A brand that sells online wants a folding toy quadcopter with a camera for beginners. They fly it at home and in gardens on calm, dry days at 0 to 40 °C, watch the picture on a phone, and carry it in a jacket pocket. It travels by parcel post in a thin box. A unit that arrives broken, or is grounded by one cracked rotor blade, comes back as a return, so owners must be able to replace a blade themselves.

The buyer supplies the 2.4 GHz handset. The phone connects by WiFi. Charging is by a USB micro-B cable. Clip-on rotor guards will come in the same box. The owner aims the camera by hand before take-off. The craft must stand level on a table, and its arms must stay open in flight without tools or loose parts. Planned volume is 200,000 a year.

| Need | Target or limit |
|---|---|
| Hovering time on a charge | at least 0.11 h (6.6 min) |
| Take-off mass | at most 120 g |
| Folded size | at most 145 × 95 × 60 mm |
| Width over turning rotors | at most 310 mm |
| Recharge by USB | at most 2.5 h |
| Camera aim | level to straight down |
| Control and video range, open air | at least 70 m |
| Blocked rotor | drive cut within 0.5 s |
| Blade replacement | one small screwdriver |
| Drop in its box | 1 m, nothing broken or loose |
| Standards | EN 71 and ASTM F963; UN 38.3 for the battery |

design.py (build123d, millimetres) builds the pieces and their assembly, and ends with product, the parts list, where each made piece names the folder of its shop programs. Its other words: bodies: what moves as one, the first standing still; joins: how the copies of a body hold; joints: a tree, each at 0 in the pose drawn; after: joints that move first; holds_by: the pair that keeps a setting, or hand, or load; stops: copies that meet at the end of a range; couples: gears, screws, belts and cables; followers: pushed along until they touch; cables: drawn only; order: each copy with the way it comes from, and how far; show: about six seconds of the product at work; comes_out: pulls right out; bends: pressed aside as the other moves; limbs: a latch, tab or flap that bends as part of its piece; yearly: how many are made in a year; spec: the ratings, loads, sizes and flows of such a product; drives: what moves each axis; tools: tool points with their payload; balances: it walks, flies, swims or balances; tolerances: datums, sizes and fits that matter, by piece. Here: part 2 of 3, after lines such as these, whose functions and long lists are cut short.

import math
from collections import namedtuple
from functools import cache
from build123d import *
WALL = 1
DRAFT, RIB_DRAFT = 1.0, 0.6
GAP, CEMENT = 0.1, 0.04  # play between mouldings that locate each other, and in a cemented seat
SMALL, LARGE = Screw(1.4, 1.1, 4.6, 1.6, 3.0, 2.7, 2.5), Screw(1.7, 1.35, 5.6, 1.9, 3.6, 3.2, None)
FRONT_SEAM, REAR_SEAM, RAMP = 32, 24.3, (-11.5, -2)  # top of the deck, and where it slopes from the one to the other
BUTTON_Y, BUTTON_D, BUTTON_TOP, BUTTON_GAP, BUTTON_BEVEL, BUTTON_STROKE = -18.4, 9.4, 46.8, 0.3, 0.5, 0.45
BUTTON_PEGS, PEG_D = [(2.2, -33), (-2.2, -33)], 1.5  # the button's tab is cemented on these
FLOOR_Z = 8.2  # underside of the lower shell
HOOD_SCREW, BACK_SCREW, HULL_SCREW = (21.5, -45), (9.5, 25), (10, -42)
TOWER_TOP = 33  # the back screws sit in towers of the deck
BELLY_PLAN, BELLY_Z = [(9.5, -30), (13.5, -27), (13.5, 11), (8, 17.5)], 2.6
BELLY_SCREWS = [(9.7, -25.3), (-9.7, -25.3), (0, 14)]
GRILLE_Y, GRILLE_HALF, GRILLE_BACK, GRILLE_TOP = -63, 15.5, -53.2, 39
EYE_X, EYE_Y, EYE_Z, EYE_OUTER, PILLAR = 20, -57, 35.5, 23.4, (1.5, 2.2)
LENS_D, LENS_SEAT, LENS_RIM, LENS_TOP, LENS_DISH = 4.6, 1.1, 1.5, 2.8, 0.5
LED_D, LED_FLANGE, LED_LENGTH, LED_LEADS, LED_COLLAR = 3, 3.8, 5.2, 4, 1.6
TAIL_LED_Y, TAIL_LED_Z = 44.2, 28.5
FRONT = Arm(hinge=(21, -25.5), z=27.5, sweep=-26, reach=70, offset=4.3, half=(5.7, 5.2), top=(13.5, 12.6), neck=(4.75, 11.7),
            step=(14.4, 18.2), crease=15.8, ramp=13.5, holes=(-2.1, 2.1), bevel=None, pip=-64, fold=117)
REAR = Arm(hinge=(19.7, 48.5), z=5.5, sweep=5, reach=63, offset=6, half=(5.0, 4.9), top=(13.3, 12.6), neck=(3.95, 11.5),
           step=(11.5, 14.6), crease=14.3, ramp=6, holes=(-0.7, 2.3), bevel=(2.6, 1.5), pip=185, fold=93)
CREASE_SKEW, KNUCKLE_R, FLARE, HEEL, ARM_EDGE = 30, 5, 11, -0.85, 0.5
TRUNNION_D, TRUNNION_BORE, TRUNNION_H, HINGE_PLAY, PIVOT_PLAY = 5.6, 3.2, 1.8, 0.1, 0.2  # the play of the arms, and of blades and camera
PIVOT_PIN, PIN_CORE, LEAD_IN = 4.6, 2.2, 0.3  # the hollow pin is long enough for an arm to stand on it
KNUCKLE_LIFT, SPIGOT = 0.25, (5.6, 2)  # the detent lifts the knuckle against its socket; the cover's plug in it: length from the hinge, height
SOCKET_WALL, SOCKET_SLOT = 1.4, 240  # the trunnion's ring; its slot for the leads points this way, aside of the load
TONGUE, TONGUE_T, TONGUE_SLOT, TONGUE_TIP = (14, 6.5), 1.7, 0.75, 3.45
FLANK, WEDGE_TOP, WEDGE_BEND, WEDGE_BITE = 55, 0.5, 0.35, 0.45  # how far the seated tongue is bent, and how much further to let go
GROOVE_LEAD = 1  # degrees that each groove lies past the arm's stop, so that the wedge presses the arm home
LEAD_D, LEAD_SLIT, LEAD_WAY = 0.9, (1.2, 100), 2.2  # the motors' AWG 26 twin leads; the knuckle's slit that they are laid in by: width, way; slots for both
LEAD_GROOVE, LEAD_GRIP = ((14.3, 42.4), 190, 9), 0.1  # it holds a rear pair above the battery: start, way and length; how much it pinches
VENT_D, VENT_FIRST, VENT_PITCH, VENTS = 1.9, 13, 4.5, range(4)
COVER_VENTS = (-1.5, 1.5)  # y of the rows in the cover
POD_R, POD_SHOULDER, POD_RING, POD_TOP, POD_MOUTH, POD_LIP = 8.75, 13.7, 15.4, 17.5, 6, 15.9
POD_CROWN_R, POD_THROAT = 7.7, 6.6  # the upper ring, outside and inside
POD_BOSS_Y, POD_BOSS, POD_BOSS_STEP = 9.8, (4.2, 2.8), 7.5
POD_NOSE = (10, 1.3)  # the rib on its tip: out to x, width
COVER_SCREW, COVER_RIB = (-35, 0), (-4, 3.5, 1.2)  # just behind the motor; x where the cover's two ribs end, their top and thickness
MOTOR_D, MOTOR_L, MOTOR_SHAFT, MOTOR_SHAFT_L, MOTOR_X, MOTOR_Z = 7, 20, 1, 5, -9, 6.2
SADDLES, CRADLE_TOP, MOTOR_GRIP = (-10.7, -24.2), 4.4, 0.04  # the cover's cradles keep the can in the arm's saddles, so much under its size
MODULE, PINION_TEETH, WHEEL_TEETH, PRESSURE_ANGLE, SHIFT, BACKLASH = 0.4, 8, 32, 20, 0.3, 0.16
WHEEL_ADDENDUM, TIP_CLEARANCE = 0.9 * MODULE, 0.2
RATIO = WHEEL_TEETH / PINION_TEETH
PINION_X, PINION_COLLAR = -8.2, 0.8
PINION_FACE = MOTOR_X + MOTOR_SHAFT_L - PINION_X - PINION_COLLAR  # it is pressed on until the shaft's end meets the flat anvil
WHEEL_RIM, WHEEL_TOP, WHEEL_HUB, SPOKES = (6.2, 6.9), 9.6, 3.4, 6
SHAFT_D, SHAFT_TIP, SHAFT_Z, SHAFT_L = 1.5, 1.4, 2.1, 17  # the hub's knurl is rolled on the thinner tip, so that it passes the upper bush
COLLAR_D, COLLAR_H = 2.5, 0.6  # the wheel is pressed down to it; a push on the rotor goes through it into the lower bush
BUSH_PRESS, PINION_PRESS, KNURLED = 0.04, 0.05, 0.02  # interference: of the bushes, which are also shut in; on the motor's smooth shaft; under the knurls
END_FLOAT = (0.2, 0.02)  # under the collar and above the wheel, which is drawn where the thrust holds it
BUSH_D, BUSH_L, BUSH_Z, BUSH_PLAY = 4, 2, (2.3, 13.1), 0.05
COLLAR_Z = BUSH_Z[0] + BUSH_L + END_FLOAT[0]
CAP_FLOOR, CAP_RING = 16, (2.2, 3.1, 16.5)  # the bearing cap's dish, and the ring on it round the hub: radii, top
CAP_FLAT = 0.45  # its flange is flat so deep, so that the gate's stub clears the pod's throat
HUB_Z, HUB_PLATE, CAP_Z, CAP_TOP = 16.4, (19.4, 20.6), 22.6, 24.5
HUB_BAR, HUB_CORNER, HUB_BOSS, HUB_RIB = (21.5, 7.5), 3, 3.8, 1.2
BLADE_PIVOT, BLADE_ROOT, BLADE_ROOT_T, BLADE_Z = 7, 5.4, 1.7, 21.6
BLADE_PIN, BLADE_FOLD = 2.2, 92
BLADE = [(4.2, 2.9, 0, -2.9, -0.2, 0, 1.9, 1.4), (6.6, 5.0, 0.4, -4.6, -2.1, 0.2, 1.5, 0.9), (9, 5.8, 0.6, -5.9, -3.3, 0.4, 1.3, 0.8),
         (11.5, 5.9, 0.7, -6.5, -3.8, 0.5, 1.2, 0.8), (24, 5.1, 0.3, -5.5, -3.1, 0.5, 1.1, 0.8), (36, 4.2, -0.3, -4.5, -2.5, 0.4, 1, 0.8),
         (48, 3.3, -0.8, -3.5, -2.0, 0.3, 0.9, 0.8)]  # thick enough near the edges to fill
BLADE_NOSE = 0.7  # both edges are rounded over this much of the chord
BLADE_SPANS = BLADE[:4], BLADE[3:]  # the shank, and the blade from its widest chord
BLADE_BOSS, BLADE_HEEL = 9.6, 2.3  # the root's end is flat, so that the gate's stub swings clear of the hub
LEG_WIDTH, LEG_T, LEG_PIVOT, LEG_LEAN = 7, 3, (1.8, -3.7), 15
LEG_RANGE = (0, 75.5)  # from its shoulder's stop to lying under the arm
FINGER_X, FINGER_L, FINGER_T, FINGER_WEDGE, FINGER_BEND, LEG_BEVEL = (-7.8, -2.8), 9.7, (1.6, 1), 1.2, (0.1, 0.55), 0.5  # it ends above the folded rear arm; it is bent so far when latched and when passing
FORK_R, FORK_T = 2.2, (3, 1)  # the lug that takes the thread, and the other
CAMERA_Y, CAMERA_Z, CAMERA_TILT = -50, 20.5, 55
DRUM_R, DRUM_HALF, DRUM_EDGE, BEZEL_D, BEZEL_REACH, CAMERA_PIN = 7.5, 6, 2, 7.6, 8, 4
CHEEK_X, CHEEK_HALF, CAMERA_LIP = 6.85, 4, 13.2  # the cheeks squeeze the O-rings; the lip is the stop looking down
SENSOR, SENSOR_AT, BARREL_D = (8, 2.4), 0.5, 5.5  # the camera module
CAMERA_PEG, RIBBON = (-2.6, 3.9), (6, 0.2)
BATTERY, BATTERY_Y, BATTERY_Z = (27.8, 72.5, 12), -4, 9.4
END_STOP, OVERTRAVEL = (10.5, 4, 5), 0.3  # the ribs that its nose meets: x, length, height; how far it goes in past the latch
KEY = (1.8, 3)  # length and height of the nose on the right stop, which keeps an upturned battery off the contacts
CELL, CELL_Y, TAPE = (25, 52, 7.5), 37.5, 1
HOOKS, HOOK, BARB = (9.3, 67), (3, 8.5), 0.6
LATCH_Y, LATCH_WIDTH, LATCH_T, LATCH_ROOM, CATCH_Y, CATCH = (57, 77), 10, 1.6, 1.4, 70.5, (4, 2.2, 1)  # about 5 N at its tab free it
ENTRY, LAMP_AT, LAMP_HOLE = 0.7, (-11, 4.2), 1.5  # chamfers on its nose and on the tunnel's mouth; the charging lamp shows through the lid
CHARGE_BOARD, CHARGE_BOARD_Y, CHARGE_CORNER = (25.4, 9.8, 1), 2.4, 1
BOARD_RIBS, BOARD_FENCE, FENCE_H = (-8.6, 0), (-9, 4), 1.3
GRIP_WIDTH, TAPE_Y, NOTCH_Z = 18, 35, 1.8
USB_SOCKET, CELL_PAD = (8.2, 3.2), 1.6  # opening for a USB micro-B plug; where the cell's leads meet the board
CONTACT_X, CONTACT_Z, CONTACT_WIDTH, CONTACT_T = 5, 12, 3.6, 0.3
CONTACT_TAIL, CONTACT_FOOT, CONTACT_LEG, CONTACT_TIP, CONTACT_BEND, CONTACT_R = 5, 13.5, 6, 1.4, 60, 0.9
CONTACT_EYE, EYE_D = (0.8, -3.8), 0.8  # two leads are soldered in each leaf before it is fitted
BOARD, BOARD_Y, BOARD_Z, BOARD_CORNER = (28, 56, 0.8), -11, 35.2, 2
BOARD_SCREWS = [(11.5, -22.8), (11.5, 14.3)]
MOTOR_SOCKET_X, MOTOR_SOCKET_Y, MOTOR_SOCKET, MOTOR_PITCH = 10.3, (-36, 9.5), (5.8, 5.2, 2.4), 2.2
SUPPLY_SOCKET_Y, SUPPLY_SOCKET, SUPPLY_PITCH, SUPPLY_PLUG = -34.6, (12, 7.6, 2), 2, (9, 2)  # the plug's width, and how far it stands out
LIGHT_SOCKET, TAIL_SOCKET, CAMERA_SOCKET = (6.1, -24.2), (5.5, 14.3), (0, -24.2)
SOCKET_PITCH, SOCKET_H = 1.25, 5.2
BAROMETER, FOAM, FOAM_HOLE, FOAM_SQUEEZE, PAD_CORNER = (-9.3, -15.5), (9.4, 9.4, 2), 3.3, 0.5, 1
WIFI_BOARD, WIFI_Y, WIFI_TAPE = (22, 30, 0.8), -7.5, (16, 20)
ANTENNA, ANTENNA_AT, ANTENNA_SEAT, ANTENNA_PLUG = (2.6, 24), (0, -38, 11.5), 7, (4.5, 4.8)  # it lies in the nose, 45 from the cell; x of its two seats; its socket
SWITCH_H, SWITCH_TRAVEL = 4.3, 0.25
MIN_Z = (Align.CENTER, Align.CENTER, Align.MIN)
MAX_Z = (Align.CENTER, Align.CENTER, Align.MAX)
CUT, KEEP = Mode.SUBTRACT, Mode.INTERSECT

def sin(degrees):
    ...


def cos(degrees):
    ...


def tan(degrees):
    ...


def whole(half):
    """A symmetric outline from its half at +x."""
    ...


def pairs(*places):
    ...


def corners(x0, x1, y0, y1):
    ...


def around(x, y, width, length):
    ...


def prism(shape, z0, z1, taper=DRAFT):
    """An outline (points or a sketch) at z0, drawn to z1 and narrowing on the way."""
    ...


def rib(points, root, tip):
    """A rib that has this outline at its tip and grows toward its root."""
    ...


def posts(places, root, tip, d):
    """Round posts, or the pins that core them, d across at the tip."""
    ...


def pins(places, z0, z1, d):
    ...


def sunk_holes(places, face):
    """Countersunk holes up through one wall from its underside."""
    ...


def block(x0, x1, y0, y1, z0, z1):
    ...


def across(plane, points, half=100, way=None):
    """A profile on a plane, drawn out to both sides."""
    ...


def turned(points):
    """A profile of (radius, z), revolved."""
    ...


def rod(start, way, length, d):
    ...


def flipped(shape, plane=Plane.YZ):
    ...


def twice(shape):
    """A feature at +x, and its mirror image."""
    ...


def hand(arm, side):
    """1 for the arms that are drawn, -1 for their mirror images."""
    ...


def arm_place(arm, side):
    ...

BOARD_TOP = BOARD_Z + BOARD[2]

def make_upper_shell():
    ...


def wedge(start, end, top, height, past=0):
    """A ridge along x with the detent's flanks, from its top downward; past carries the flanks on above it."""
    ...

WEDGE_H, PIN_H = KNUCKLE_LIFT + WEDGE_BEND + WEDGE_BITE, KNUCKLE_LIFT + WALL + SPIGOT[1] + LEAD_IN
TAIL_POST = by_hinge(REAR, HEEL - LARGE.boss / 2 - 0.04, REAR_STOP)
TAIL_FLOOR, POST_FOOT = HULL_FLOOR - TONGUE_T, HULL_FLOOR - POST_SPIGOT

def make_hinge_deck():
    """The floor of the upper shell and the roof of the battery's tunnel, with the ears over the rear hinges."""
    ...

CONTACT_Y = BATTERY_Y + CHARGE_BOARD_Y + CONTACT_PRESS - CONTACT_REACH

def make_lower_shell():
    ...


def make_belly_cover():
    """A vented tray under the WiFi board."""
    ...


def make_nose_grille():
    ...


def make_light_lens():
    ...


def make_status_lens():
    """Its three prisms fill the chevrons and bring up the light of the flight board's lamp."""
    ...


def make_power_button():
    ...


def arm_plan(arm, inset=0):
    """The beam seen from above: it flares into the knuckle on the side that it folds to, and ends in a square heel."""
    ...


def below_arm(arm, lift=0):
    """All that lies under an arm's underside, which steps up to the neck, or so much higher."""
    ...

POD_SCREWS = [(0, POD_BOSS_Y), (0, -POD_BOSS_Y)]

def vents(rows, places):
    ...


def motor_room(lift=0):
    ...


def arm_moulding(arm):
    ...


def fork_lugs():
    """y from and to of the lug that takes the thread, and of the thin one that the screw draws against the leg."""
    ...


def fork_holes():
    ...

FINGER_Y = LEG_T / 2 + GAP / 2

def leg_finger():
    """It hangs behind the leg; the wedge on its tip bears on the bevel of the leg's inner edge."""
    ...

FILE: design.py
@cache
def cover_moulding(arm):
    """The arm's underside, with the motor's cradles, the lower bush's seat and the detent's two grooves."""
    hinge, screw = Pos(-arm.reach, arm.offset, arm.neck[0]), [COVER_SCREW]
    with BuildPart() as cover:
        with BuildSketch():
            add(arm_plan(arm))
            Circle(POD_R)
            with Locations(*POD_SCREWS):
                Circle(POD_BOSS[0] / 2)
            Rectangle(POD_NOSE[0] + GAP, POD_NOSE[1] + 2 * GAP, align=(Align.MIN, Align.CENTER))
        extrude(amount=10)
        add(below_arm(arm, WALL), mode=KEEP)
        add(below_arm(arm), mode=CUT)
        # Lips that enter the pod and the beam
        lip = POD_R - WALL - 1.5 * GAP
        add(turned([(lip - WALL, WALL), (lip, WALL), (lip, 1.8), (lip - 0.3, 2.1), (lip - WALL, 2.1)]) - block(-10, -4.5, -10, 10, 0, 3))
        inner = arm.half[1] - WALL - 1.5 * GAP
        for side in (1, -1):
            add(block(arm.step[1] + 1.5 - arm.reach, COVER_RIB[0], side * (inner - COVER_RIB[2]), side * inner, WALL, COVER_RIB[1]))
        for x in SADDLES:
            add(prism(around(x, 0, WALL, 2 * inner), WALL, CRADLE_TOP, RIB_DRAFT) - motor_room(MOTOR_GRIP))
        # A plug that hands the pivot's load to the knuckle's wall
        neck = arm.neck[0] + WALL
        add(prism(arm_plan(arm, WALL + 2 * GAP), neck, neck + SPIGOT[1], 0) & block(-100, SPIGOT[0] - arm.reach, -20, 20, 0, 20))
        add(posts([(0, 0)], WALL, BUSH_Z[0] + BUSH_L, BUSH_D + 2 * WALL))
        add(turned([(0, WALL), (1.3, WALL), (1.3, BUSH_Z[0]), ((BUSH_D - BUSH_PRESS) / 2, BUSH_Z[0]), ((BUSH_D - BUSH_PRESS) / 2, BUSH_Z[0] + BUSH_L - 0.3),
                    (BUSH_D / 2 + 0.2, BUSH_Z[0] + BUSH_L), (0, BUSH_Z[0] + BUSH_L)]), mode=CUT)
        add(sunk_holes([*screw, *POD_SCREWS], 0), mode=CUT)
        add(pins(vents(COVER_VENTS, VENTS), 0, WALL, VENT_D), mode=CUT)
        bore = (PIVOT_PIN + HINGE_PLAY) / 2
        add(hinge * turned([(0, 0), (bore + LEAD_IN, 0), (bore, LEAD_IN), (bore, 5), (0, 5)]), mode=CUT)
        for way in (arm.pip + GROOVE_LEAD, arm.pip - arm.fold - GROOVE_LEAD):
            add(hinge * Rot(0, 0, way) * wedge(TONGUE_TIP - LEAD_IN, KNUCKLE_R + LEAD_IN, WEDGE_BITE, WEDGE_BITE, GAP / 2), mode=CUT)
        if arm is FRONT:
            x, z = LEG_PIVOT
            with BuildSketch(Plane.XZ) as lug:
                with BuildLine():
                    nose = CenterArc((x, z), FORK_R, 190, 160)
                    Polyline(nose @ 1, (x + FORK_R + 0.7, 0), (x - FORK_R - 0.2, 0), nose @ 0)
                make_face()
            side_view = extrude(amount=10, both=True, mode=Mode.PRIVATE)
            for span in fork_lugs():
                add(prism(corners(x - 4, x + 4, *span), 0, z - FORK_R - 1, RIB_DRAFT) & side_view)
            back, low = fork_lugs()[0][1], z - FORK_R  # a chamfer lets the folded fork pass over the ear
            add([*fork_holes(), across(Plane.YZ, [(back - WALL, low), (back, low), (back, low + LEG_BEVEL + GAP)])], mode=CUT)
            add(leg_finger())
    return cover.part


def make_front_left_arm():
    return arm_moulding(FRONT)


def make_front_right_arm():
    return flipped(arm_moulding(FRONT), Plane.XZ)


def make_rear_right_arm():
    return arm_moulding(REAR)


def make_rear_left_arm():
    return flipped(arm_moulding(REAR), Plane.XZ)


def make_front_left_cover():
    return cover_moulding(FRONT)


def make_front_right_cover():
    return flipped(cover_moulding(FRONT), Plane.XZ)


def make_rear_right_cover():
    return cover_moulding(REAR)


def make_rear_left_cover():
    return flipped(cover_moulding(REAR), Plane.XZ)


def make_leg():
    """In the open stance its shoulder meets the pod and its sole is level."""
    half, rise = LEG_WIDTH / 2, LEG_WIDTH / 2 * tan(LEG_LEAN)
    length, shoulder = (FRONT.z + LEG_PIVOT[1]) / cos(LEG_LEAN), -LEG_PIVOT[1] / cos(LEG_LEAN)
    with BuildPart() as leg:
        with BuildSketch():
            with BuildLine():
                back = CenterArc((0, 0), half, 90 + LEG_LEAN, 90 - LEG_LEAN)
                Polyline(back @ 1, (-half, -rise - length), (half, rise - length), (half, shoulder + rise), back @ 0)
            make_face()
            fillet(vertices().sort_by(Axis.Y)[:2], 1)
            Circle(SMALL.clear / 2, mode=CUT)
        extrude(amount=LEG_T / 2, both=True)
        for end in (0, -1):
            face = leg.faces().sort_by(Axis.Z)[end]
            chamfer(face.outer_wire().edges(), LEG_BEVEL / tan(FLANK), LEG_BEVEL, reference=face)
    return leg.part


# ---- Drive and rotor

def make_bearing_cap():
    """The black dish in the pod's mouth. Its flange bears the rotor's thrust; it holds the upper bush."""
    seat, bore, mouth = BUSH_Z[1] + BUSH_L, (BUSH_D - BUSH_PRESS) / 2, POD_MOUTH - CEMENT / 2
    hole, flange, rim, floor = SHAFT_D / 2 + 0.35, POD_THROAT - GAP, POD_TOP - 0.2, CAP_FLOOR
    inner, outer, top = CAP_RING
    with BuildPart() as cap:
        with BuildSketch(Plane.XZ):
            Polygon((hole, seat), (bore, seat), (bore, BUSH_Z[1] + 0.3), (bore + 0.2, BUSH_Z[1]), (bore + WALL, BUSH_Z[1]), (bore + WALL, POD_LIP - WALL),
                    (flange, POD_LIP - WALL), (flange, POD_LIP), (mouth, POD_LIP), (mouth, rim - 0.3), (mouth - 0.3, rim), (mouth - 1.1, rim),
                    (mouth - 1.4, floor), (outer + 0.3, floor), (outer, top), (inner, top), (inner - GAP, floor), (hole, floor), align=None)
        revolve()
        split(bisect_by=Plane.YZ.offset(flange - CAP_FLAT), keep=Keep.BOTTOM)
    return cap.part


def involute(angle):
    return math.tan(angle) - angle


PITCH_R = MODULE * PINION_TEETH / 2
BASE_R = PITCH_R * cos(PRESSURE_ANGLE)
PINION_TIP, WHEEL_TIP = PITCH_R + (SHIFT + 1) * MODULE, PITCH_R + SHIFT * MODULE - WHEEL_ADDENDUM  # both from the motor's axis


def half_tooth(radius):
    """Half the angle that a tooth of the pinion spans at this radius, in radians."""
    at_pitch = (math.pi / 2 + 2 * SHIFT * tan(PRESSURE_ANGLE)) / PINION_TEETH
    return at_pitch + involute(math.radians(PRESSURE_ANGLE)) - involute(math.acos(min(BASE_R / radius, 1)))


def make_pinion():
    root, tip = WHEEL_TIP - TIP_CLEARANCE, PINION_TIP
    flank = [(r * math.cos(half_tooth(r)), r * math.sin(half_tooth(r))) for r in (BASE_R, PITCH_R, (PITCH_R + tip) / 2, tip)]
    foot = (root - GAP, 0.7 * flank[0][1])
    with BuildSketch() as tooth:
        with BuildLine():
            Polyline((foot[0], 0), foot, flank[0])
            Spline(*flank)
            Line(flank[-1], (flank[-1][0], 0))
            mirror(about=Plane.XZ)
        make_face()
    with BuildPart() as pinion:
        Cylinder(tip + GAP, PINION_COLLAR, align=MIN_Z)
        with BuildSketch(Plane.XY.offset(PINION_COLLAR)):
            Circle(root)
            with PolarLocations(0, PINION_TEETH):
                add(tooth.sketch)
        extrude(amount=PINION_FACE)
        with Locations(Rot(180, 0, 0)):
            CounterSinkHole((MOTOR_SHAFT - PINION_PRESS) / 2, MOTOR_SHAFT / 2 + LEAD_IN, counter_sink_angle=90)
    return pinion.part


def crown_tooth():
    """At each radius the tooth is the rack that meshes with the pinion at that speed, so its flanks lean more toward the rim."""
    tip, root = WHEEL_TIP, PINION_TIP + TIP_CLEARANCE
    with BuildPart() as tooth:
        for radius in WHEEL_RIM:
            rolling = radius / RATIO
            lean = math.tan(math.acos(BASE_R / rolling))
            half = rolling * (math.pi / PINION_TEETH - half_tooth(rolling)) - BACKLASH / 2
            with BuildSketch(Plane.YZ.offset(radius)):
                Polygon(*whole([(min(half + (z - rolling) * lean, 0.95 * math.pi * radius / WHEEL_TEETH), MOTOR_Z + z) for z in (tip, root)]), align=None)
        loft(ruled=True)
    return tooth.part, MOTOR_Z + root


def make_crown_wheel():
    tooth, root = crown_tooth()
    web = WHEEL_TOP - WALL
    with BuildPart() as wheel:
        add(turned([(0, web), (WHEEL_RIM[0] - 0.2, web), (WHEEL_RIM[0] - 0.1, root), (WHEEL_RIM[1] + GAP, root), (WHEEL_RIM[1] + GAP, WHEEL_TOP), (0, WHEEL_TOP)]))
        with PolarLocations(0, WHEEL_TEETH, 180 / WHEEL_TEETH):
            add(tooth)
        with BuildSketch(Plane.XY.offset(web)):
            Circle(WHEEL_RIM[0] - 0.5)
            Circle(WHEEL_HUB / 2 + 0.6, mode=CUT)
            with PolarLocations(WHEEL_RIM[0] / 2, SPOKES):
                Rectangle(6, 1, mode=CUT)
        extrude(amount=WALL, mode=CUT)
        add(posts([(0, 0)], web, COLLAR_Z + COLLAR_H, WHEEL_HUB))
        add(posts([(0, 0)], WHEEL_TOP, BUSH_Z[1] - END_FLOAT[1], WHEEL_HUB))
        with Locations(Pos(Z=COLLAR_Z + COLLAR_H) * Rot(180, 0, 0)):
            CounterSinkHole((SHAFT_D - KNURLED) / 2, SHAFT_D / 2 + LEAD_IN, counter_sink_angle=90)
    return wheel.part


def shaft_profile():
    r, tip, step, edge = SHAFT_D / 2, SHAFT_TIP / 2, HUB_Z - SHAFT_Z, 0.15
    low, high, rim = COLLAR_Z - SHAFT_Z, COLLAR_Z + COLLAR_H - SHAFT_Z, COLLAR_D / 2
    collar = [(r, low), (rim - GAP, low), (rim, low + GAP), (rim, high - GAP), (rim - GAP, high), (r, high)]
    return [(0, 0), (r - edge, 0), (r, edge), *collar, (r, step - edge), (tip, step), (tip, SHAFT_L - edge), (tip - edge, SHAFT_L), (0, SHAFT_L)]


def make_rotor_shaft():
    # The knurls under the wheel and the hub are rolled but not drawn
    with BuildPart() as shaft:
        with BuildSketch(Plane.XZ):
            Polygon(*shaft_profile(), align=None)
        revolve()
    return shaft.part


def hub_bar():
    with BuildSketch() as bar:
        RectangleRounded(*HUB_BAR, HUB_CORNER)
    return bar.sketch


BLADE_PINS = pairs((BLADE_PIVOT, 0))


def make_hub():
    stop = BLADE_PIVOT - BLADE_ROOT / 2 - 0.15
    with BuildPart() as hub:
        add(prism(hub_bar(), *HUB_PLATE, 0))
        add(posts([(0, 0)], HUB_PLATE[0], HUB_Z, HUB_BOSS))
        # The cap rests on the boss and on two ribs, whose ends stop the folding blades
        with BuildSketch(Plane.XY.offset(HUB_PLATE[1])):
            Circle(HUB_BOSS / 2)
            Rectangle(2 * stop, HUB_RIB)
            with Locations(*pairs((stop - HUB_RIB / 2, 0))):
                Rectangle(HUB_RIB, 6)
        extrude(amount=CAP_Z - HUB_PLATE[1])
        add(pins(BLADE_PINS, HUB_PLATE[1], CAP_TOP - WALL - GAP, BLADE_PIN))
        chamfer(hub.edges().group_by(Axis.Z)[-1], 0.3)
        bore, top = (SHAFT_TIP - KNURLED) / 2, SHAFT_Z + SHAFT_L
        add(turned([(0, HUB_Z), (bore + 0.3, HUB_Z), (bore, HUB_Z + 0.3), (bore, top), (SMALL.pilot / 2, top), (SMALL.pilot / 2, CAP_Z), (0, CAP_Z)]), mode=CUT)
    return hub.part


def make_hub_cap():
    with BuildPart() as cap:
        add(prism(hub_bar(), CAP_Z, CAP_TOP, 3))
        fillet(cap.faces().sort_by(Axis.Z)[-1].edges(), 0.5)
        add(pins(BLADE_PINS, CAP_Z, CAP_TOP - WALL, BLADE_PIN + GAP), mode=CUT)
        with Locations((0, 0, CAP_TOP)):
            CounterBoreHole(SMALL.clear / 2, SMALL.boss / 2, CAP_TOP - CAP_Z - WALL)
    return cap.part


def camber_line(row, lift=0, edge_lift=0, past=0):
    """The three poles of a blade section's parabola, raised to its upper or lower face, or carried past its edges."""
    _, lead_y, lead_z, trail_y, trail_z, camber, *_ = row
    reach = 1 + past
    y, z = (lead_y + trail_y) / 2, (lead_z + trail_z) / 2
    ends = [(y + way * reach * (lead_y - y), z + way * reach * (lead_z - z) + camber * (1 - reach ** 2) + edge_lift) for way in (1, -1)]
    return [ends[0], (y, z + camber * (1 + reach ** 2) + 2 * lift - edge_lift), ends[1]]


@cache
def below_blade():
    """All that lies under the blade's middle surface."""
    with BuildPart() as body:
        for rows in BLADE_SPANS:
            for row in rows:
                with BuildSketch(Plane.YZ.offset(row[0])):
                    with BuildLine():
                        middle = Bezier(*camber_line(row, past=0.3))
                        Polyline(middle @ 1, ((middle @ 1).X - 1, -8), ((middle @ 0).X + 1, -8), middle @ 0)
                    make_face()
            loft()
    return body.part


@cache
def make_blade_b():
    """It lifts when it turns anticlockwise, seen from above."""
    with BuildPart() as blade:
        for rows in BLADE_SPANS:
            for row in rows:
                (thick, land), short = row[-2:], -2 * BLADE_NOSE / (row[1] - row[3])
                with BuildSketch(Plane.YZ.offset(row[0])):
                    with BuildLine():
                        upper = Bezier(*camber_line(row, thick / 2, land / 2, short))
                        lower = Bezier(*camber_line(row, -thick / 2, -land / 2, short)[::-1])
                        for a, b in ((upper, lower), (lower, upper)):
                            Bezier(a @ 1, a @ 1 + (a % 1) * BLADE_NOSE * 4 / 3, b @ 0 - (b % 0) * BLADE_NOSE * 4 / 3, b @ 0)
                    make_face()
            loft()
        with BuildSketch():
            Circle(BLADE_ROOT / 2)
            Rectangle(BLADE[0][0], BLADE_ROOT, align=(Align.MIN, Align.CENTER))
            split(bisect_by=Plane.YZ.offset(-BLADE_HEEL))
            Circle((BLADE_PIN + PIVOT_PLAY) / 2, mode=CUT)
        extrude(amount=BLADE_ROOT_T / 2, both=True)
        # The root runs out on the blade in a rounded boss
        with BuildSketch(Plane.XY.offset(-3), mode=Mode.PRIVATE) as tongue:
            with Locations((BLADE_BOSS - 5, 0)):
                SlotOverall(10, BLADE_ROOT - 0.4)
        boss = prism(tongue.sketch_local, -3, BLADE_ROOT_T / 2 + 0.25, 6).solid()
        add((boss.fillet(0.5, boss.faces().sort_by(Axis.Z)[-1].edges()) & block(BLADE[0][0], 12, -5, 5, -5, 5)) - below_blade())
    return blade.part


def make_blade_a():
    return flipped(make_blade_b(), Plane.XZ)


# ---- Camera: the tilt axis is z, the lens looks along +x

def ribbon_slot():
    return prism(corners(-9, -5, -0.6, 0.6), 0, RIBBON[0] / 2 + 0.3)


def drum_room(inset=0):
    """Half of the drum; with an inset, the room inside."""
    with BuildPart() as body:
        add(posts([(0, 0)], 0, DRUM_HALF - inset, 2 * (DRUM_R - inset) - 0.12))
        fillet(body.edges().sort_by(Axis.Z)[-1], DRUM_EDGE - inset)
    return body.part


def make_camera_half():
    """Two like halves make the drum: the peg of each enters the other's socket."""
    (x, y), side = CAMERA_PEG, DRUM_HALF - WALL
    with BuildPart() as half:
        add(drum_room())
        add(rod((0, 0, 0), (1, 0, 0), BEZEL_REACH, BEZEL_D) & block(0, 9, -5, 5, 0, 5))
        add(drum_room(WALL), mode=CUT)
        add(rod((0, 0, 0), (1, 0, 0), 9, BARREL_D + 2 * GAP), mode=CUT)
        # Trunnion, the module's pocket, peg and socket, and the ribbon's slot
        add(pins([(0, 0)], DRUM_HALF, CHEEK_X + WALL + 0.5, CAMERA_PIN))
        chamfer(half.edges().sort_by(Axis.Z)[-1], 0.3)
        add(pins([(0, 0)], side, CHEEK_X + 0.5, CAMERA_PIN - 2 * WALL), mode=CUT)
        front, edge = SENSOR_AT + SENSOR[1] + GAP / 2, SENSOR[0] / 2 + GAP / 2
        add(block(SENSOR_AT + 0.7, front + WALL, -edge, edge, edge, side))
        add(block(front, front + WALL, -edge, edge, BARREL_D / 2 + 0.2, side))
        with BuildSketch(mode=Mode.PRIVATE) as boss:
            SlotCenterPoint((2 * x, 2 * y), (x, y), PEG_D + 2 * WALL)
        boss = prism(boss.sketch, 0, side, -RIB_DRAFT) & drum_room(WALL / 2)
        add([boss, flipped(boss, Plane.XZ)])
        add(block(x, SENSOR_AT - GAP / 2, y - WALL, y, side - 3, side))
        add(block(x, SENSOR_AT - GAP / 2, -y, WALL - y, side - 3, side))
        add(pins([(x, y)], -2, 0, PEG_D))
        add(pins([(x, -y)], 0, 3, PEG_D + CEMENT), mode=CUT)
        add(ribbon_slot(), mode=CUT)
    return half.part



def battery_plan(inset=0):
    with BuildSketch() as plan:
        with Locations((0, BATTERY[1] / 2)):
            RectangleRounded(BATTERY[0] - 2 * inset, BATTERY[1] - 2 * inset, 1.2 - inset)
    return plan.sketch


TRAY_TOP = BATTERY[2] - WALL
HOOK_X = BATTERY[0] / 2 - WALL - 1.5 * GAP
BARB_Z = TRAY_TOP - HOOK[1] + 1.3


def tray_notches():
    """Openings for the contacts, the micro-B plug and the latch's tab, open to the rim."""
    socket_y = CHARGE_BOARD_Y + CHARGE_BOARD[2] + USB_SOCKET[1] / 2 - 0.2
    return [*twice(prism(around(CONTACT_X, 0, CONTACT_WIDTH + 1, 3), NOTCH_Z, TRAY_TOP + 1, -RIB_DRAFT)),
            prism(around(BATTERY[0] / 2, socket_y, 4, USB_SOCKET[1]), (BATTERY[2] - USB_SOCKET[0]) / 2, TRAY_TOP + 1, -RIB_DRAFT),
            prism(corners(-LATCH_WIDTH / 2 - WALL, LATCH_WIDTH / 2 + WALL, BATTERY[1] - 2 * WALL, LATCH_Y[1] + 1), WALL, TRAY_TOP + 1, -RIB_DRAFT)]


def keyway():
    x = END_STOP[0] + WALL / 2
    return prism(corners(-x - WALL, WALL - x, -1, KEY[0] + OVERTRAVEL + 2 * GAP), 0, KEY[1] + 3 * GAP)


def hook_windows():
    """At +x."""
    return [block(HOOK_X - 0.3, BATTERY[0] / 2 + 1, y - HOOK[0] / 2 - 0.2, y + HOOK[0] / 2 + 0.2, BARB_Z - 1.6, BARB_Z + GAP / 2) for y in HOOKS]


def board_fence(low, high):
    back = CHARGE_BOARD_Y + CHARGE_BOARD[2] + GAP / 2
    return block(*BOARD_FENCE, back, back + WALL, low, high)


def nose_chamfer(z, way):
    """On the nose's lower (1) or upper (-1) edge."""
    return across(Plane.YZ, [(0, z), (ENTRY, z), (0, z + way * ENTRY)])


def make_battery_tray():
    (root, tip), (width, length, height), half = LATCH_Y, CATCH, LATCH_WIDTH / 2
    with BuildPart() as tray:
        add(prism(battery_plan(), TRAY_TOP, 0, RIB_DRAFT))
        add(prism(battery_plan(WALL), TRAY_TOP, WALL, RIB_DRAFT), mode=CUT)
        add([*tray_notches(), keyway(), nose_chamfer(0, 1)], mode=CUT)
        for window in hook_windows():
            add(twice(window), mode=CUT)
        # The charging board stands between two ribs and a fence
        for x in BOARD_RIBS:
            add(rib(corners(x - WALL / 2, x + WALL / 2, WALL / 2, CHARGE_BOARD_Y - 3 * GAP), WALL, TRAY_TOP - 1))
        add(board_fence(WALL, WALL + FENCE_H))
        # The latch: a tongue that runs on from the cell's bed, with a ramp ahead of its square catch; its end is the tab that the thumb lifts
        add(block(-WIFI_TAPE[0] / 2, WIFI_TAPE[0] / 2, TAPE_Y - WIFI_TAPE[1] / 2, root, WALL, LATCH_T))
        add(block(-half - WALL, half + WALL, root, tip, 0, WALL), mode=CUT)
        add(block(-half, half, root, tip, 0, LATCH_T))
        add(across(Plane.YZ, [(CATCH_Y - length, 0), (CATCH_Y - 0.7, -height), (CATCH_Y, -height), (CATCH_Y, 0)], width / 2))
    return tray.part


def hook_reliefs():
    """The lid is open over each barb, at +x."""
    return [block(HOOK_X, BATTERY[0], y - HOOK[0] / 2, y + HOOK[0] / 2, BARB_Z, BATTERY[2] + 1) for y in HOOKS]


def make_battery_lid():
    low = TRAY_TOP - HOOK[1]
    with BuildPart() as lid:
        add(prism(battery_plan(), TRAY_TOP, BATTERY[2], 0))
        add([nose_chamfer(BATTERY[2], -1), pins([LAMP_AT], TRAY_TOP, BATTERY[2], LAMP_HOLE)], mode=CUT)
        for y, relief in zip(HOOKS, hook_reliefs()):
            add(twice(relief), mode=CUT)
            hook = across(Plane.XZ.offset(-y), [(HOOK_X - WALL - 0.1, TRAY_TOP), (HOOK_X - WALL + 0.1, low), (HOOK_X - 0.1, low), (HOOK_X + BARB, BARB_Z - 0.3),
                                                (HOOK_X + BARB, BARB_Z), (HOOK_X + 0.06, BARB_Z), (HOOK_X, TRAY_TOP)], HOOK[0] / 2)
            add(twice(hook & prism(around(HOOK_X, y, 6, HOOK[0]), TRAY_TOP, low, RIB_DRAFT)))
        add(board_fence(TRAY_TOP - FENCE_H, TRAY_TOP))
        # A lip to pull it by, and a skirt that shuts the tail and ends the tab's stroke
        add(block(-GRIP_WIDTH / 2, GRIP_WIDTH / 2, BATTERY[1] - WALL, LATCH_Y[1], TRAY_TOP, BATTERY[2]))
        half = LATCH_WIDTH / 2 + WALL - 2 * GAP
        add(rib(corners(-half, half, BATTERY[1] - WALL - GAP, BATTERY[1] - GAP), TRAY_TOP, LATCH_T + LATCH_ROOM))
    return lid.part


def contact_line():
    """The underside of the leaf, as (y, z): tail, foot, leg and tip."""
    crest = (CONTACT_FOOT + CONTACT_LEG * cos(CONTACT_BEND), CONTACT_LEG * sin(CONTACT_BEND))
    return [(-CONTACT_TAIL, 0), (CONTACT_FOOT, 0), crest, (crest[0] + CONTACT_TIP * cos(2 * CONTACT_BEND), crest[1] + CONTACT_TIP * sin(2 * CONTACT_BEND))]


def make_battery_contact():
    with BuildPart() as contact:
        with BuildSketch(Plane.YZ):
            with BuildLine():
                FilletPolyline(*contact_line(), radius=CONTACT_R + CONTACT_T)
                offset(amount=CONTACT_T, side=Side.LEFT, closed=True)
            make_face()
        extrude(amount=CONTACT_WIDTH / 2, both=True)
        add(pins([(0, 0)], -1, 1, SMALL.clear), mode=CUT)
        add(pins(pairs(CONTACT_EYE), -1, 1, EYE_D), mode=CUT)
    return contact.part


# ---- Boards and pads

def plate(width, length, thickness, corner, y=0, holes=(), d=SMALL.clear):
    with BuildPart() as body:
        with BuildSketch():
            with Locations((0, y)):
                RectangleRounded(width, length, corner)
            for hole in holes:
                with Locations(hole):
                    Circle(d / 2, mode=CUT)
        extrude(amount=thickness)
    return body.part


def make_flight_board():
    return plate(*BOARD, BOARD_CORNER, BOARD_Y, pairs(*BOARD_SCREWS))


def make_wifi_board():
    return plate(*WIFI_BOARD, BOARD_CORNER, WIFI_Y)


def make_charging_board():
    return plate(*CHARGE_BOARD, CHARGE_CORNER)


def make_barometer_foam():
    """An open-cell frame round the sensor: its adhesive lies on the board only."""
    return plate(*FOAM, PAD_CORNER, holes=[(0, 0)], d=FOAM_HOLE)


def make_foam_tape():
    return plate(*WIFI_TAPE, TAPE, PAD_CORNER)


# ---- Bought parts

def cross_recess(top, d):
    with BuildSketch(Plane.XY.offset(top)) as cross:
        Rectangle(d, d / 4)
        Rectangle(d / 4, d)
    return cross.sketch


def make_screw(screw, length):
    """Pan head, cross recess."""
    d, head = screw.d, screw.head
    with BuildPart() as body:
        add(turned([(0, -length), (0.15, -length), (d / 2, 0.8 * d - length), (d / 2, 0), (head / 2, 0), (head / 2, 0.48 * d), (0.35 * head, 0.83 * d), (0, 0.83 * d)]))
        extrude(cross_recess(0.83 * d, d), amount=-0.4 * d, mode=CUT)
    return body.part


def make_sunk_screw(length):
    """Countersunk head, cross recess, blunt point; the length includes the head."""
    r, head = SMALL.d / 2, SMALL.sunk / 2
    with BuildPart() as body:
        add(turned([(0, -length), (r - 0.3, -length), (r, 0.5 - length), (r, r - head), (head, 0), (0, 0)]))
        extrude(cross_recess(0, SMALL.d), amount=-0.3 * SMALL.d, mode=CUT)
    return body.part


def make_motor_can():
    with BuildPart() as can:
        Cylinder(MOTOR_D / 2, MOTOR_L, align=MAX_Z)
        fillet(can.edges().group_by(Axis.Z)[-1], 0.4)
        Cylinder(1.25, 0.5, align=MIN_Z)
        with Locations((0, 0, -MOTOR_L)):
            Cylinder(MOTOR_D / 2 - 0.5, 0.8, mode=CUT)
        with Locations((0, 0, 0.5)):
            Hole(MOTOR_SHAFT / 2 + 0.03, MOTOR_L - 1.5)
    return can.part


def make_motor_shaft():
    with BuildPart() as shaft:
        with Locations((0, 0, MOTOR_SHAFT_L)):
            Cylinder(MOTOR_SHAFT / 2, MOTOR_SHAFT_L + MOTOR_L - 3, align=MAX_Z)
        chamfer(shaft.edges().group_by(Axis.Z)[-1], 0.1)
    return shaft.part


def make_bush():
    with BuildPart() as bush:
        Cylinder(BUSH_D / 2, BUSH_L, align=MIN_Z)
        chamfer(bush.edges().filter_by(GeomType.CIRCLE), 0.2)
        Hole((SHAFT_D + BUSH_PLAY) / 2)
    return bush.part


def make_led():
    with BuildPart() as led:
        Cylinder(LED_D / 2, LED_LENGTH, align=MIN_Z)
        fillet(led.edges().sort_by(Axis.Z)[-1], 1.4)
        Cylinder(LED_FLANGE / 2, 1, align=MIN_Z)
        with Locations(*pairs((1.27, 0))):
            Box(0.5, 0.5, LED_LEADS, align=MAX_Z)
    return led.part


def make_o_ring():
    with BuildPart() as ring:
        Torus(CAMERA_PIN / 2 + 0.5, 0.5)
    return ring.part


def make_camera_module():
    with BuildPart() as module:
        Box(SENSOR[0], SENSOR[0], SENSOR[1], align=MIN_Z)
        Cylinder(BARREL_D / 2, BEZEL_REACH - SENSOR_AT - 0.2, align=MIN_Z)
        with Locations((0, 0, BEZEL_REACH - SENSOR_AT - 0.2)):
            Cone(1, 2, 0.6, align=MAX_Z, mode=CUT)
    return module.part


def make_cell():
    with BuildPart() as cell:
        Box(*CELL, align=MIN_Z)
        fillet(cell.edges().filter_by(Axis.Y), 1.5)
    return cell.part


def make_socket(ways):
    """An upright keyed socket of 1.25 pitch, with its plug in it."""
    length = (ways - 1) * SOCKET_PITCH + 3
    with BuildPart() as socket:
        Box(length, 3.2, SOCKET_H - 1, align=MIN_Z)
        Box(length - 1, 2.4, SOCKET_H, align=MIN_Z)
        with Locations((0, 1.6, 1.5)):
            Box(1, 0.6, SOCKET_H, align=MIN_Z, mode=CUT)
    return socket.part


def make_motor_plug():
    """A low keyed socket; its plug is pressed in from above, and the leads leave toward -y."""
    width, length, height = MOTOR_SOCKET
    with BuildPart() as socket:
        Box(width, length, height - 0.6, align=MIN_Z)
        Box(width - 1.2, length, height, align=MIN_Z)
        with Locations((MOTOR_PITCH / 2, length / 2, 1)):
            Box(0.8, 2, height, align=MIN_Z, mode=CUT)
    return socket.part


def make_supply_plug():
    """A flat locking socket, with its plug in it from -y."""
    (width, length, height), (plug, out) = SUPPLY_SOCKET, SUPPLY_PLUG
    with BuildPart() as socket:
        Box(width, length, height, align=MIN_Z)
        with Locations((0, -(length + out) / 2, height / 2)):
            Box(plug, out, height - 2 * GAP)
    return socket.part


def make_antenna():
    with BuildPart() as antenna:
        Cylinder(ANTENNA[0] / 2, ANTENNA[1])
        fillet(antenna.edges().filter_by(GeomType.CIRCLE), 0.5)
    return antenna.part


def make_switch_body():
    with BuildPart() as body:
        Box(6, 6, 3.5, align=MIN_Z)
        with Locations((0, 0, 3.5)):
            Hole(1.85, 1.3)
        with GridLocations(7.5, 4.5, 2, 2):
            Box(1.5, 0.7, 0.3, align=MIN_Z)
    return body.part


def make_switch_plunger():
    with BuildPart() as plunger:
        with Locations((0, 0, SWITCH_H)):
            Cylinder(1.75, 1.6, align=MAX_Z)
        chamfer(plunger.edges().sort_by(Axis.Z)[-1], 0.15)
    return plunger.part


# ---- Places

ARMS = {"front left": (FRONT, 1), "front right": (FRONT, -1), "rear left": (REAR, 1), "rear right": (REAR, -1)}
ROTOR_POSE = {"front left": (31, -4, 24), "front right": (-59, 22, 1), "rear left": (-44, 3, -6), "rear right": (35, 9, 14)}  # hub bar; each blade off the bar
FRONT_ARMS = ["front left", "front right"]
PLACE = {name: arm_place(*ARMS[name]) for name in ARMS}
HAND = {name: hand(*ARMS[name]) for name in ARMS}
CLOCKWISE = [name for name in ARMS if HAND[name] > 0]
ANTICLOCKWISE = [name for name in ARMS if HAND[name] < 0]
COVER_SCREW_L, LEG_SCREW_L = 5, LEG_T + sum(FORK_T)
UPWARD = Rot(180, 0, 0)  # a screw driven from below


def facing(at, z_dir, x_dir=(1, 0, 0)):
    return Plane(at, x_dir=x_dir, z_dir=z_dir).location


def along_arm(name, x):
    return PLACE[name] * facing((x, 0, MOTOR_Z), (1, 0, 0), (0, 0, 1))


def hub_place(name):
    return Location(PLACE[name].position, (0, 0, ROTOR_POSE[name][0]))


def blade_place(name, k):
    return hub_place(name) * Rot(0, 0, 180 * k) * Location((BLADE_PIVOT, 0, BLADE_Z), (0, 0, ROTOR_POSE[name][1 + k]))


def leg_place(name):
    return PLACE[name] * Pos(LEG_PIVOT[0], 0, LEG_PIVOT[1]) * Rot(90, 0, 0) * Rot(0, 0, -LEG_LEAN)


def leg_screw_place(name):
    return PLACE[name] * facing((LEG_PIVOT[0], HAND[name] * fork_lugs()[1][0], LEG_PIVOT[1]), (0, -HAND[name], 0))


def cover_screw_places(name):
    return [PLACE[name] * Pos(x, y) * UPWARD for x, y in (*POD_SCREWS, COVER_SCREW)]


LENS_WAY = Vector(0, -cos(CAMERA_TILT), -sin(CAMERA_TILT))
CAMERA_AT = Vector(0, CAMERA_Y, CAMERA_Z)
IN_BATTERY = Pos(0, BATTERY_Y, BATTERY_Z)
WIFI_Z = FLOOR_Z - TAPE
EYE_LED_Y = GRILLE_BACK + LED_COLLAR + 1  # its flange lies on the grille's collar

MOTOR_SOCKET_AT = {name: Location((side * MOTOR_SOCKET_X, MOTOR_SOCKET_Y[arm is REAR], BOARD_TOP), (0, 0, 180 * (arm is REAR))) for name, (arm, side) in ARMS.items()}
SOCKET_AT = {"left light": Pos(*LIGHT_SOCKET, BOARD_TOP), "right light": Pos(-LIGHT_SOCKET[0], LIGHT_SOCKET[1], BOARD_TOP), "tail light": Pos(*TAIL_SOCKET, BOARD_TOP)}
LED_AT = {"left light": facing((EYE_X, EYE_LED_Y, EYE_Z), (0, -1, 0), (0, 0, 1)), "right light": facing((-EYE_X, EYE_LED_Y, EYE_Z), (0, -1, 0), (0, 0, 1)),
          "tail light": facing((0, TAIL_LED_Y, TAIL_LED_Z), (0, 1, 0))}
BODY_SCREW_AT = [*[Pos(x, y, FRONT_SEAM) for x, y in pairs(HULL_SCREW)], *[Pos(x, y, TAIL_FLOOR) * UPWARD for x, y in pairs(TAIL_POST)],
                 *[Pos(x, y, FRONT_SEAM - TONGUE_T) * UPWARD for x, y in pairs(HOOD_SCREW)], *[Pos(x, y, TOWER_TOP - WALL) * UPWARD for x, y in pairs(BACK_SCREW)]]

if __name__ == "__main__":
    can, motor_shaft, pinion, wheel, shaft = make_motor_can(), make_motor_shaft(), make_pinion(), make_crown_wheel(), make_rotor_shaft()
    bush, bearing_cap, hub, hub_cap, blade_a, blade_b = make_bush(), make_bearing_cap(), make_hub(), make_hub_cap(), make_blade_a(), make_blade_b()
    leg, camera_half, o_ring, contact, tape = make_leg(), make_camera_half(), make_o_ring(), make_battery_contact(), make_foam_tape()
    led, lens, socket, motor_plug = make_led(), make_light_lens(), make_socket(2), make_motor_plug()
    small_screw, body_screw, sunk_screw, leg_screw = make_screw(SMALL, 4), make_screw(LARGE, 5), make_sunk_screw(COVER_SCREW_L), make_sunk_screw(LEG_SCREW_L)
    assembly = Compound(children=[
        Location() * make_lower_shell(),  # Lower shell-1
        Location() * make_hinge_deck(),  # Hinge deck-1
        Location() * make_upper_shell(),  # Upper shell-1
        Location() * make_belly_cover(),  # Belly cover-1
        Location() * make_power_button(),  # Power button-1
        Location() * make_status_lens(),  # Status lens-1
        facing((0, GRILLE_BACK, 0), (0, -1, 0)) * make_nose_grille(),  # Nose grille-1
        *[facing((x, EYE_Y + LENS_SEAT, z), (0, -1, 0), (-x, 0, 0)) * lens for x, z in pairs((EYE_X, EYE_Z))],  # Light lens
        *[LED_AT[name] * led for name in ("left light", "right light")],  # Nose LED
        LED_AT["tail light"] * led,  # Tail LED-1
        PLACE["front left"] * make_front_left_arm(),  # Front left arm-1
        PLACE["front right"] * make_front_right_arm(),  # Front right arm-1
        PLACE["rear left"] * make_rear_left_arm(),  # Rear left arm-1
        PLACE["rear right"] * make_rear_right_arm(),  # Rear right arm-1
        PLACE["front left"] * make_front_left_cover(),  # Front left cover-1
        PLACE["front right"] * make_front_right_cover(),  # Front right cover-1
        PLACE["rear left"] * make_rear_left_cover(),  # Rear left cover-1
        PLACE["rear right"] * make_rear_right_cover(),  # Rear right cover-1
        *[place * sunk_screw for name in ARMS for place in cover_screw_places(name)],  # Arm screw
        *[leg_place(name) * leg for name in FRONT_ARMS],  # Leg
        *[leg_screw_place(name) * leg_screw for name in FRONT_ARMS],  # Leg screw
        *[along_arm(name, MOTOR_X) * can for name in ARMS],  # Motor can
        *[along_arm(name, MOTOR_X) * motor_shaft for name in ARMS],  # Motor shaft
        *[along_arm(name, PINION_X) * pinion for name in ARMS],  # Pinion
        *[PLACE[name] * wheel for name in ARMS],  # Crown wheel
        *[PLACE[name] * Pos(Z=SHAFT_Z) * shaft for name in ARMS],  # Rotor shaft
        *[PLACE[name] * Pos(Z=BUSH_Z[0]) * bush for name in ARMS],  # Lower bush
        *[PLACE[name] * Pos(Z=BUSH_Z[1]) * bush for name in ARMS],  # Upper bush
        *[PLACE[name] * bearing_cap for name in ARMS],  # Bearing cap
        *[hub_place(name) * hub for name in ARMS],  # Hub
        *[hub_place(name) * hub_cap for name in ARMS],  # Hub cap
        *[hub_place(name) * Pos(Z=CAP_Z + WALL) * small_screw for name in ARMS],  # Hub screw
        *[blade_place(name, k) * blade_a for name in CLOCKWISE for k in (0, 1)],  # Blade A
        *[blade_place(name, k) * blade_b for name in ANTICLOCKWISE for k in (0, 1)],  # Blade B
        *[facing(CAMERA_AT, (side, 0, 0), LENS_WAY) * camera_half for side in (1, -1)],  # Camera half
        facing(CAMERA_AT + LENS_WAY * SENSOR_AT, LENS_WAY) * make_camera_module(),  # Camera module-1
        *[facing((side * (DRUM_HALF + CHEEK_X) / 2, CAMERA_Y, CAMERA_Z), (1, 0, 0), (0, 1, 0)) * o_ring for side in (1, -1)],  # Friction ring
        Pos(Z=BOARD_Z) * make_flight_board(),  # Flight board-1
        *[Pos(x, y, BOARD_TOP) * small_screw for x, y in pairs(*BOARD_SCREWS)],  # Board screw
        Pos(0, BUTTON_Y, BOARD_TOP) * make_switch_body(),  # Switch body-1
        Pos(0, BUTTON_Y, BOARD_TOP) * make_switch_plunger(),  # Switch plunger-1
        *[place * socket for place in SOCKET_AT.values()],  # Two-way plug
        Pos(*CAMERA_SOCKET, BOARD_TOP) * make_socket(3),  # Three-way plug-1
        *[place * motor_plug for place in MOTOR_SOCKET_AT.values()],  # Motor plug
        Pos(0, SUPPLY_SOCKET_Y, BOARD_TOP) * make_supply_plug(),  # Supply plug-1
        Pos(*BAROMETER, BOARD_TOP) * make_barometer_foam(),  # Barometer foam-1
        Location((0, 0, WIFI_Z), (0, 180, 0)) * make_wifi_board(),  # WiFi board-1
        Pos(0, WIFI_Y, WIFI_Z) * tape,  # Foam tape-1
        Location(ANTENNA_AT, (0, 90, 0)) * make_antenna(),  # Antenna-1
        *[Pos(x, y, BELLY_Z) * UPWARD * sunk_screw for x, y in BELLY_SCREWS],  # Belly screw
        *[Pos(x, y, CONTACT_Z) * contact for x, y in pairs((CONTACT_X, CONTACT_Y))],  # Battery contact
        *[Pos(x, y, CONTACT_Z + CONTACT_T) * small_screw for x, y in pairs((CONTACT_X, CONTACT_Y))],  # Contact screw
        *[place * body_screw for place in BODY_SCREW_AT],  # Body screw
        IN_BATTERY * make_battery_tray(),  # Battery tray-1
        IN_BATTERY * make_battery_lid(),  # Battery lid-1
        IN_BATTERY * Pos(0, TAPE_Y, LATCH_T) * tape,  # Foam tape-2
        IN_BATTERY * Pos(0, CELL_Y, LATCH_T + TAPE) * make_cell(),  # Cell-1
        IN_BATTERY * facing((0, CHARGE_BOARD_Y, BATTERY[2] / 2), (0, 1, 0)) * make_charging_board(),  # Charging board-1
    ])


# ---- The product

GREY, BLACK = "#3f4245 plastic", "#17181a plastic"
NUMBER = {name: k + 1 for k, name in enumerate(ARMS)}
TOE_OUT, LATCH_TILT, DETENT_TILT, FINGER_TILT = 3, 5, 3.8, 3.8
SIGNAL_D, SUPPLY_D, CELL_LEAD_D, COAX_D = 0.6, 1.1, 1.5, 0.8  # AWG 30, 24 and 20


def made(name, material, finish, **more):
    return {name: {"folder": name.lower().replace(" ", "_"), "material": material, "finish": finish, **more}}


def sunk(length):
    return {"bought": f"countersunk tapping screw for plastics {SMALL.d} x {length}, cross recess", "material": "steel", "finish": "zinc steel",
            "threads": [{"male": True, "d": SMALL.d, "pitch": -0.5, "from": [0, 0, -0.6], "to": [0, 0, -length]}]}


def copies(piece, *numbers):
    return [f"{piece}-{n}" for n in numbers]


def on_arm(name, *pieces):
    """That arm's copy of each piece."""
    return [f"{name.capitalize()} {piece}-1" if piece in ("arm", "cover") else f"{piece}-{NUMBER[name]}" for piece in pieces]


def arm_screws(name):
    return copies("Arm screw", *range(3 * NUMBER[name] - 2, 3 * NUMBER[name] + 1))


def blade(name, k):
    piece, arms = ("Blade A", CLOCKWISE) if name in CLOCKWISE else ("Blade B", ANTICLOCKWISE)
    return f"{piece}-{2 * arms.index(name) + k + 1}"


def spot(place, *at):
    return [round(v, 3) for v in (place * Pos(*at)).position]


def heading(place, *way):
    return [round(v, 4) for v in (place * Pos(*way)).position - place.position]


def arm_bodies(name):
    legs = FRONT_ARMS.count(name)
    return {f"{name} arm": [*on_arm(name, "arm", "cover", "Motor can", "Lower bush", "Upper bush", "Bearing cap", *["Leg screw"] * legs), *arm_screws(name)],
            f"{name} motor": on_arm(name, "Motor shaft", "Pinion"),
            f"{name} rotor": on_arm(name, "Rotor shaft", "Crown wheel", "Hub", "Hub cap", "Hub screw"),
            **{f"{name} blade {k + 1}": [blade(name, k)] for k in (0, 1)},
            **{f"{name} leg": on_arm(name, "Leg") for _ in range(legs)}}


def arm_joins(name):
    return [[*on_arm(name, a, b), how] for a, b, how in (
        ("Bearing cap", "arm", "glue"), ("Upper bush", "Bearing cap", "press"), ("Lower bush", "cover", "press"),
        ("Pinion", "Motor shaft", "press"), ("Crown wheel", "Rotor shaft", "press"), ("Hub", "Rotor shaft", "press"))]


def stowed(name):
    """The rotor and leg set for folding: the bar across the body, toed out so that the inner blade clears the hull, and both blades toward the nose."""
    arm, side = ARMS[name]
    bar, *blades = ROTOR_POSE[name]
    turn = (side * TOE_OUT - bar - HAND[name] * arm.fold + 90) % 180 - 90
    ends = [round(cos(bar + turn + HAND[name] * arm.fold + 180 * k)) for k in (0, 1)]
    return {f"{name} rotor": turn, **{f"{name} blade {k + 1}": -end * BLADE_FOLD - blades[k] for k, end in enumerate(ends)},
            **({f"{name} leg": LEG_RANGE[1]} if arm is FRONT else {})}


def holder(name):
    """The moulding whose pin and detent tongue are under this arm."""
    return "Hinge deck-1" if name in FRONT_ARMS else "Lower shell-1"


def arm_joints(name):
    arm, place = ARMS[name][0], PLACE[name]
    hinge = lambda joint, on, moves, at, axis, **more: {"name": f"{name} {joint}", "type": "hinge", "on": on, "moves": f"{name} {moves}", "at": at, "axis": axis, **more}
    ahead = name.replace("rear", "front")  # the front arm folds first
    cleared = stowed(name) | ({} if arm is FRONT else {**stowed(ahead), f"{ahead} fold": FRONT.fold})
    joints = [hinge("fold", "frame", "arm", spot(place, -arm.reach, HAND[name] * arm.offset, arm.neck[1]), [0, 0, HAND[name]], range=[0, arm.fold],
                    after=cleared, holds_by=[f"{name} detent", *on_arm(name, "cover")], lifted=True),
              hinge("rotor", f"{name} arm", "rotor", spot(place, 0, 0, BUSH_Z[1]), [0, 0, 1]),
              hinge("motor", f"{name} arm", "motor", spot(place, MOTOR_X, 0, MOTOR_Z), heading(place, 1, 0, 0)),
              # Spin throws a blade out; at rest only its weight on the hub keeps it where it was put
              *[hinge(f"blade {k + 1}", f"{name} rotor", f"blade {k + 1}", spot(blade_place(name, k), 0, 0, 0), [0, 0, 1], holds_by="load",
                      range=[-BLADE_FOLD - ROTOR_POSE[name][1 + k], BLADE_FOLD - ROTOR_POSE[name][1 + k]]) for k in (0, 1)]]
    if arm is FRONT:
        joints.append(hinge("leg", f"{name} arm", "leg", spot(leg_place(name), 0, 0, 0), heading(place, 0, 1, 0), range=list(LEG_RANGE),
                            holds_by=[f"{name} leg catch", *on_arm(name, "Leg")], lifted=True))
    return joints


def arm_stops(name):
    stops = [{"joint": f"{name} fold", "at": 0, "between": [*on_arm(name, "cover"), "Hinge deck-1"]},
             {"joint": f"{name} fold", "at": ARMS[name][0].fold, "between": [*on_arm(name, "arm"), "Upper shell-1" if name in FRONT_ARMS else "Lower shell-1"]}]
    return stops + [{"joint": f"{name} leg", "at": end, "between": on_arm(name, "Leg", "cover")} for end in LEG_RANGE if name in FRONT_ARMS]


def detent_limb(name):
    arm = ARMS[name][0]
    place = PLACE[name] * Location((-arm.reach, HAND[name] * arm.offset, arm.neck[0] - KNUCKLE_LIFT), (0, 0, HAND[name] * arm.pip))
    root, half = TONGUE_TIP + TONGUE[0], TONGUE[1] / 2 + 0.3
    box = spot(place, TONGUE_TIP - 0.3, -half, -TONGUE_T - 0.2), spot(place, root - 0.2, half, WEDGE_H + 0.2)
    return {"name": f"{name} detent", "of": holder(name), "box": [list(map(min, *box)), list(map(max, *box))],
            "at": spot(place, root, 0, -TONGUE_T / 2), "axis": heading(place, 0, -1, 0), "range": [0, DETENT_TILT]}


def finger_limb(name):
    (x0, x1), h = FINGER_X, HAND[name]
    near, far = sorted((h * (FINGER_Y - WALL), h * (FINGER_Y + FINGER_T[0] + 0.3)))
    return {"name": f"{name} leg catch", "of": on_arm(name, "cover")[0], "box": [[x0 - 0.3, near, -FINGER_L - 0.3], [x1 + 0.3, far, -0.2]],
            "at": spot(PLACE[name], (x0 + x1) / 2, h * (FINGER_Y + FINGER_T[0] / 2), 0), "axis": heading(PLACE[name], h, 0, 0), "range": [0, FINGER_TILT]}


def cable(d, finish, *points):
    return {"d": d, "finish": finish, "through": [[body, list(at), list(way)] for body, at, way in points]}


def plug_pin(name, k):
    return spot(SOCKET_AT[name], k * SOCKET_PITCH / 2, 0, SOCKET_H)


def motor_lead(name, k, colour):
    """From the motor along the arm, up through the trunnion and on to its plug; it twists in the trunnion as the arm folds."""
    (arm, side), place, h = ARMS[name], PLACE[name], HAND[name]
    body, apart, level = f"{name} arm", LEAD_D / 2 * k, arm.neck[0] + WALL + SPIGOT[1] + 0.9
    inside = [((MOTOR_X - MOTOR_L + 0.4, 1.8 * k, MOTOR_Z), (-1, 0, 0)), ((COVER_SCREW[0], 2.3 * k, MOTOR_Z + 0.4), (-1, 0, 0.1)),
              ((13 - arm.reach, 1.5 + apart, level), (-1, 0.25, 0)), ((SPIGOT[0] + WALL - arm.reach, arm.offset - LEAD_WAY / 2 + apart, level), (-1, 0.35, 0)),
              ((3 - arm.reach, arm.offset - 0.5 + apart, level), (-1, 0.15, 0)), ((-arm.reach, arm.offset + apart, arm.neck[1]), (0, 0, 1))]
    slot = Location((*arm.hinge, arm.z + arm.neck[1] + TRUNNION_H), (0, 0, SOCKET_SLOT))
    out = lambda along, rise, slope: (spot(slot, along, apart, rise), heading(slot, 1, 0, slope))
    if arm is FRONT:
        onward = [out(3.2, 1.4, 0), out(8, 1.2, 0), ((14.8 + apart, -41.5 - apart / 2, 40.5 + apart), (-0.5, -0.6, -0.3))]
    else:
        start, way, length = LEAD_GROOVE
        groove = Location((*start, REAR_SEAM - WALL - LEAD_D / 2), (0, 0, way))
        held = [(spot(groove, along, apart, 0), heading(groove, 1, 0, 0)) for along in (GAP, length)]
        onward = [out(2.6, 1.5, 0.4), out(5, 2.2, 0.35), *held, ((3.4 - apart, 37.5, 25.5), (-0.2, -1, 0.9)),
                  ((4.4 - apart, 25, 37), (0.25, -1, 0.4))]
    plug = MOTOR_SOCKET_AT[name]
    return cable(LEAD_D, colour, *[(body, spot(place, u, h * v, w), heading(place, a, h * b, c)) for (u, v, w), (a, b, c) in inside],
                 *[("frame", (side * u, v, w), (side * a, b, c)) for (u, v, w), (a, b, c) in onward],
                 ("frame", spot(plug, -side * k * MOTOR_PITCH / 2, -MOTOR_SOCKET[1] / 2, 1.7), heading(plug, 0, 1, 0)))


def light_lead(name, k, colour):
    start, way = spot(LED_AT[name], 1.27 * k, 0, -LED_LEADS), heading(LED_AT[name], 0, 0, -1)
    end = plug_pin(name, k)
    if name == "tail light":
        middle = [((1.27 * k, 30, 38), (0, -1, 1.2)), ((end[0], end[1] + 3.5, 43.6), (0, -1, 0))]
    else:
        side = math.copysign(1, start[0])
        way = (-side, 0.2, 0)
        middle = [((side * 14, -47.5, start[2] + 1), (-side, 0, 0.6)), ((end[0], -40, 42.4), (-0.2 * side, 1, 0.3)), ((end[0], end[1] - 3, 43.2), (0, 1, 0))]
    return cable(SIGNAL_D, colour, ("frame", start, way), *[("frame", *point) for point in middle], ("frame", end, (0, 0, -1)))


def supply_lead(side, k, colour):
    """From its leaf up through the deck's window, and round into its plug; the loop lets the plug be drawn."""
    eye, pin = side * (CONTACT_X + k * CONTACT_EYE[0]), side * SUPPLY_PITCH * (1 + k / 2)
    mouth, apart = SUPPLY_SOCKET_Y - SUPPLY_SOCKET[1] / 2 - SUPPLY_PLUG[1], side * (4.6 + k * 0.6)
    return cable(SUPPLY_D, colour, ("frame", (eye, CONTACT_Y + CONTACT_EYE[1], CONTACT_Z + CONTACT_T), (0, 0, 1)), ("frame", (eye, -29, 24), (0, -1, 0.5)),
                 ("frame", (apart, -40, 28.5), (0, -1, 0.3)), ("frame", ((apart + pin) / 2, mouth - 4.5, FRONT_SEAM + 1), (0, 0, 1)),
                 ("frame", (pin, mouth, BOARD_TOP + SUPPLY_SOCKET[2] / 2), (0, 1, 0)))


def cell_lead(side, colour):
    return cable(CELL_LEAD_D, colour, ("battery", spot(IN_BATTERY, side * CELL_PAD, CELL_Y - CELL[1] / 2, BATTERY[2] / 2), (0, -1, 0)),
                 ("battery", spot(IN_BATTERY, side * CELL_PAD, CHARGE_BOARD_Y + CHARGE_BOARD[2], BATTERY[2] / 2), (0, -1, 0)))
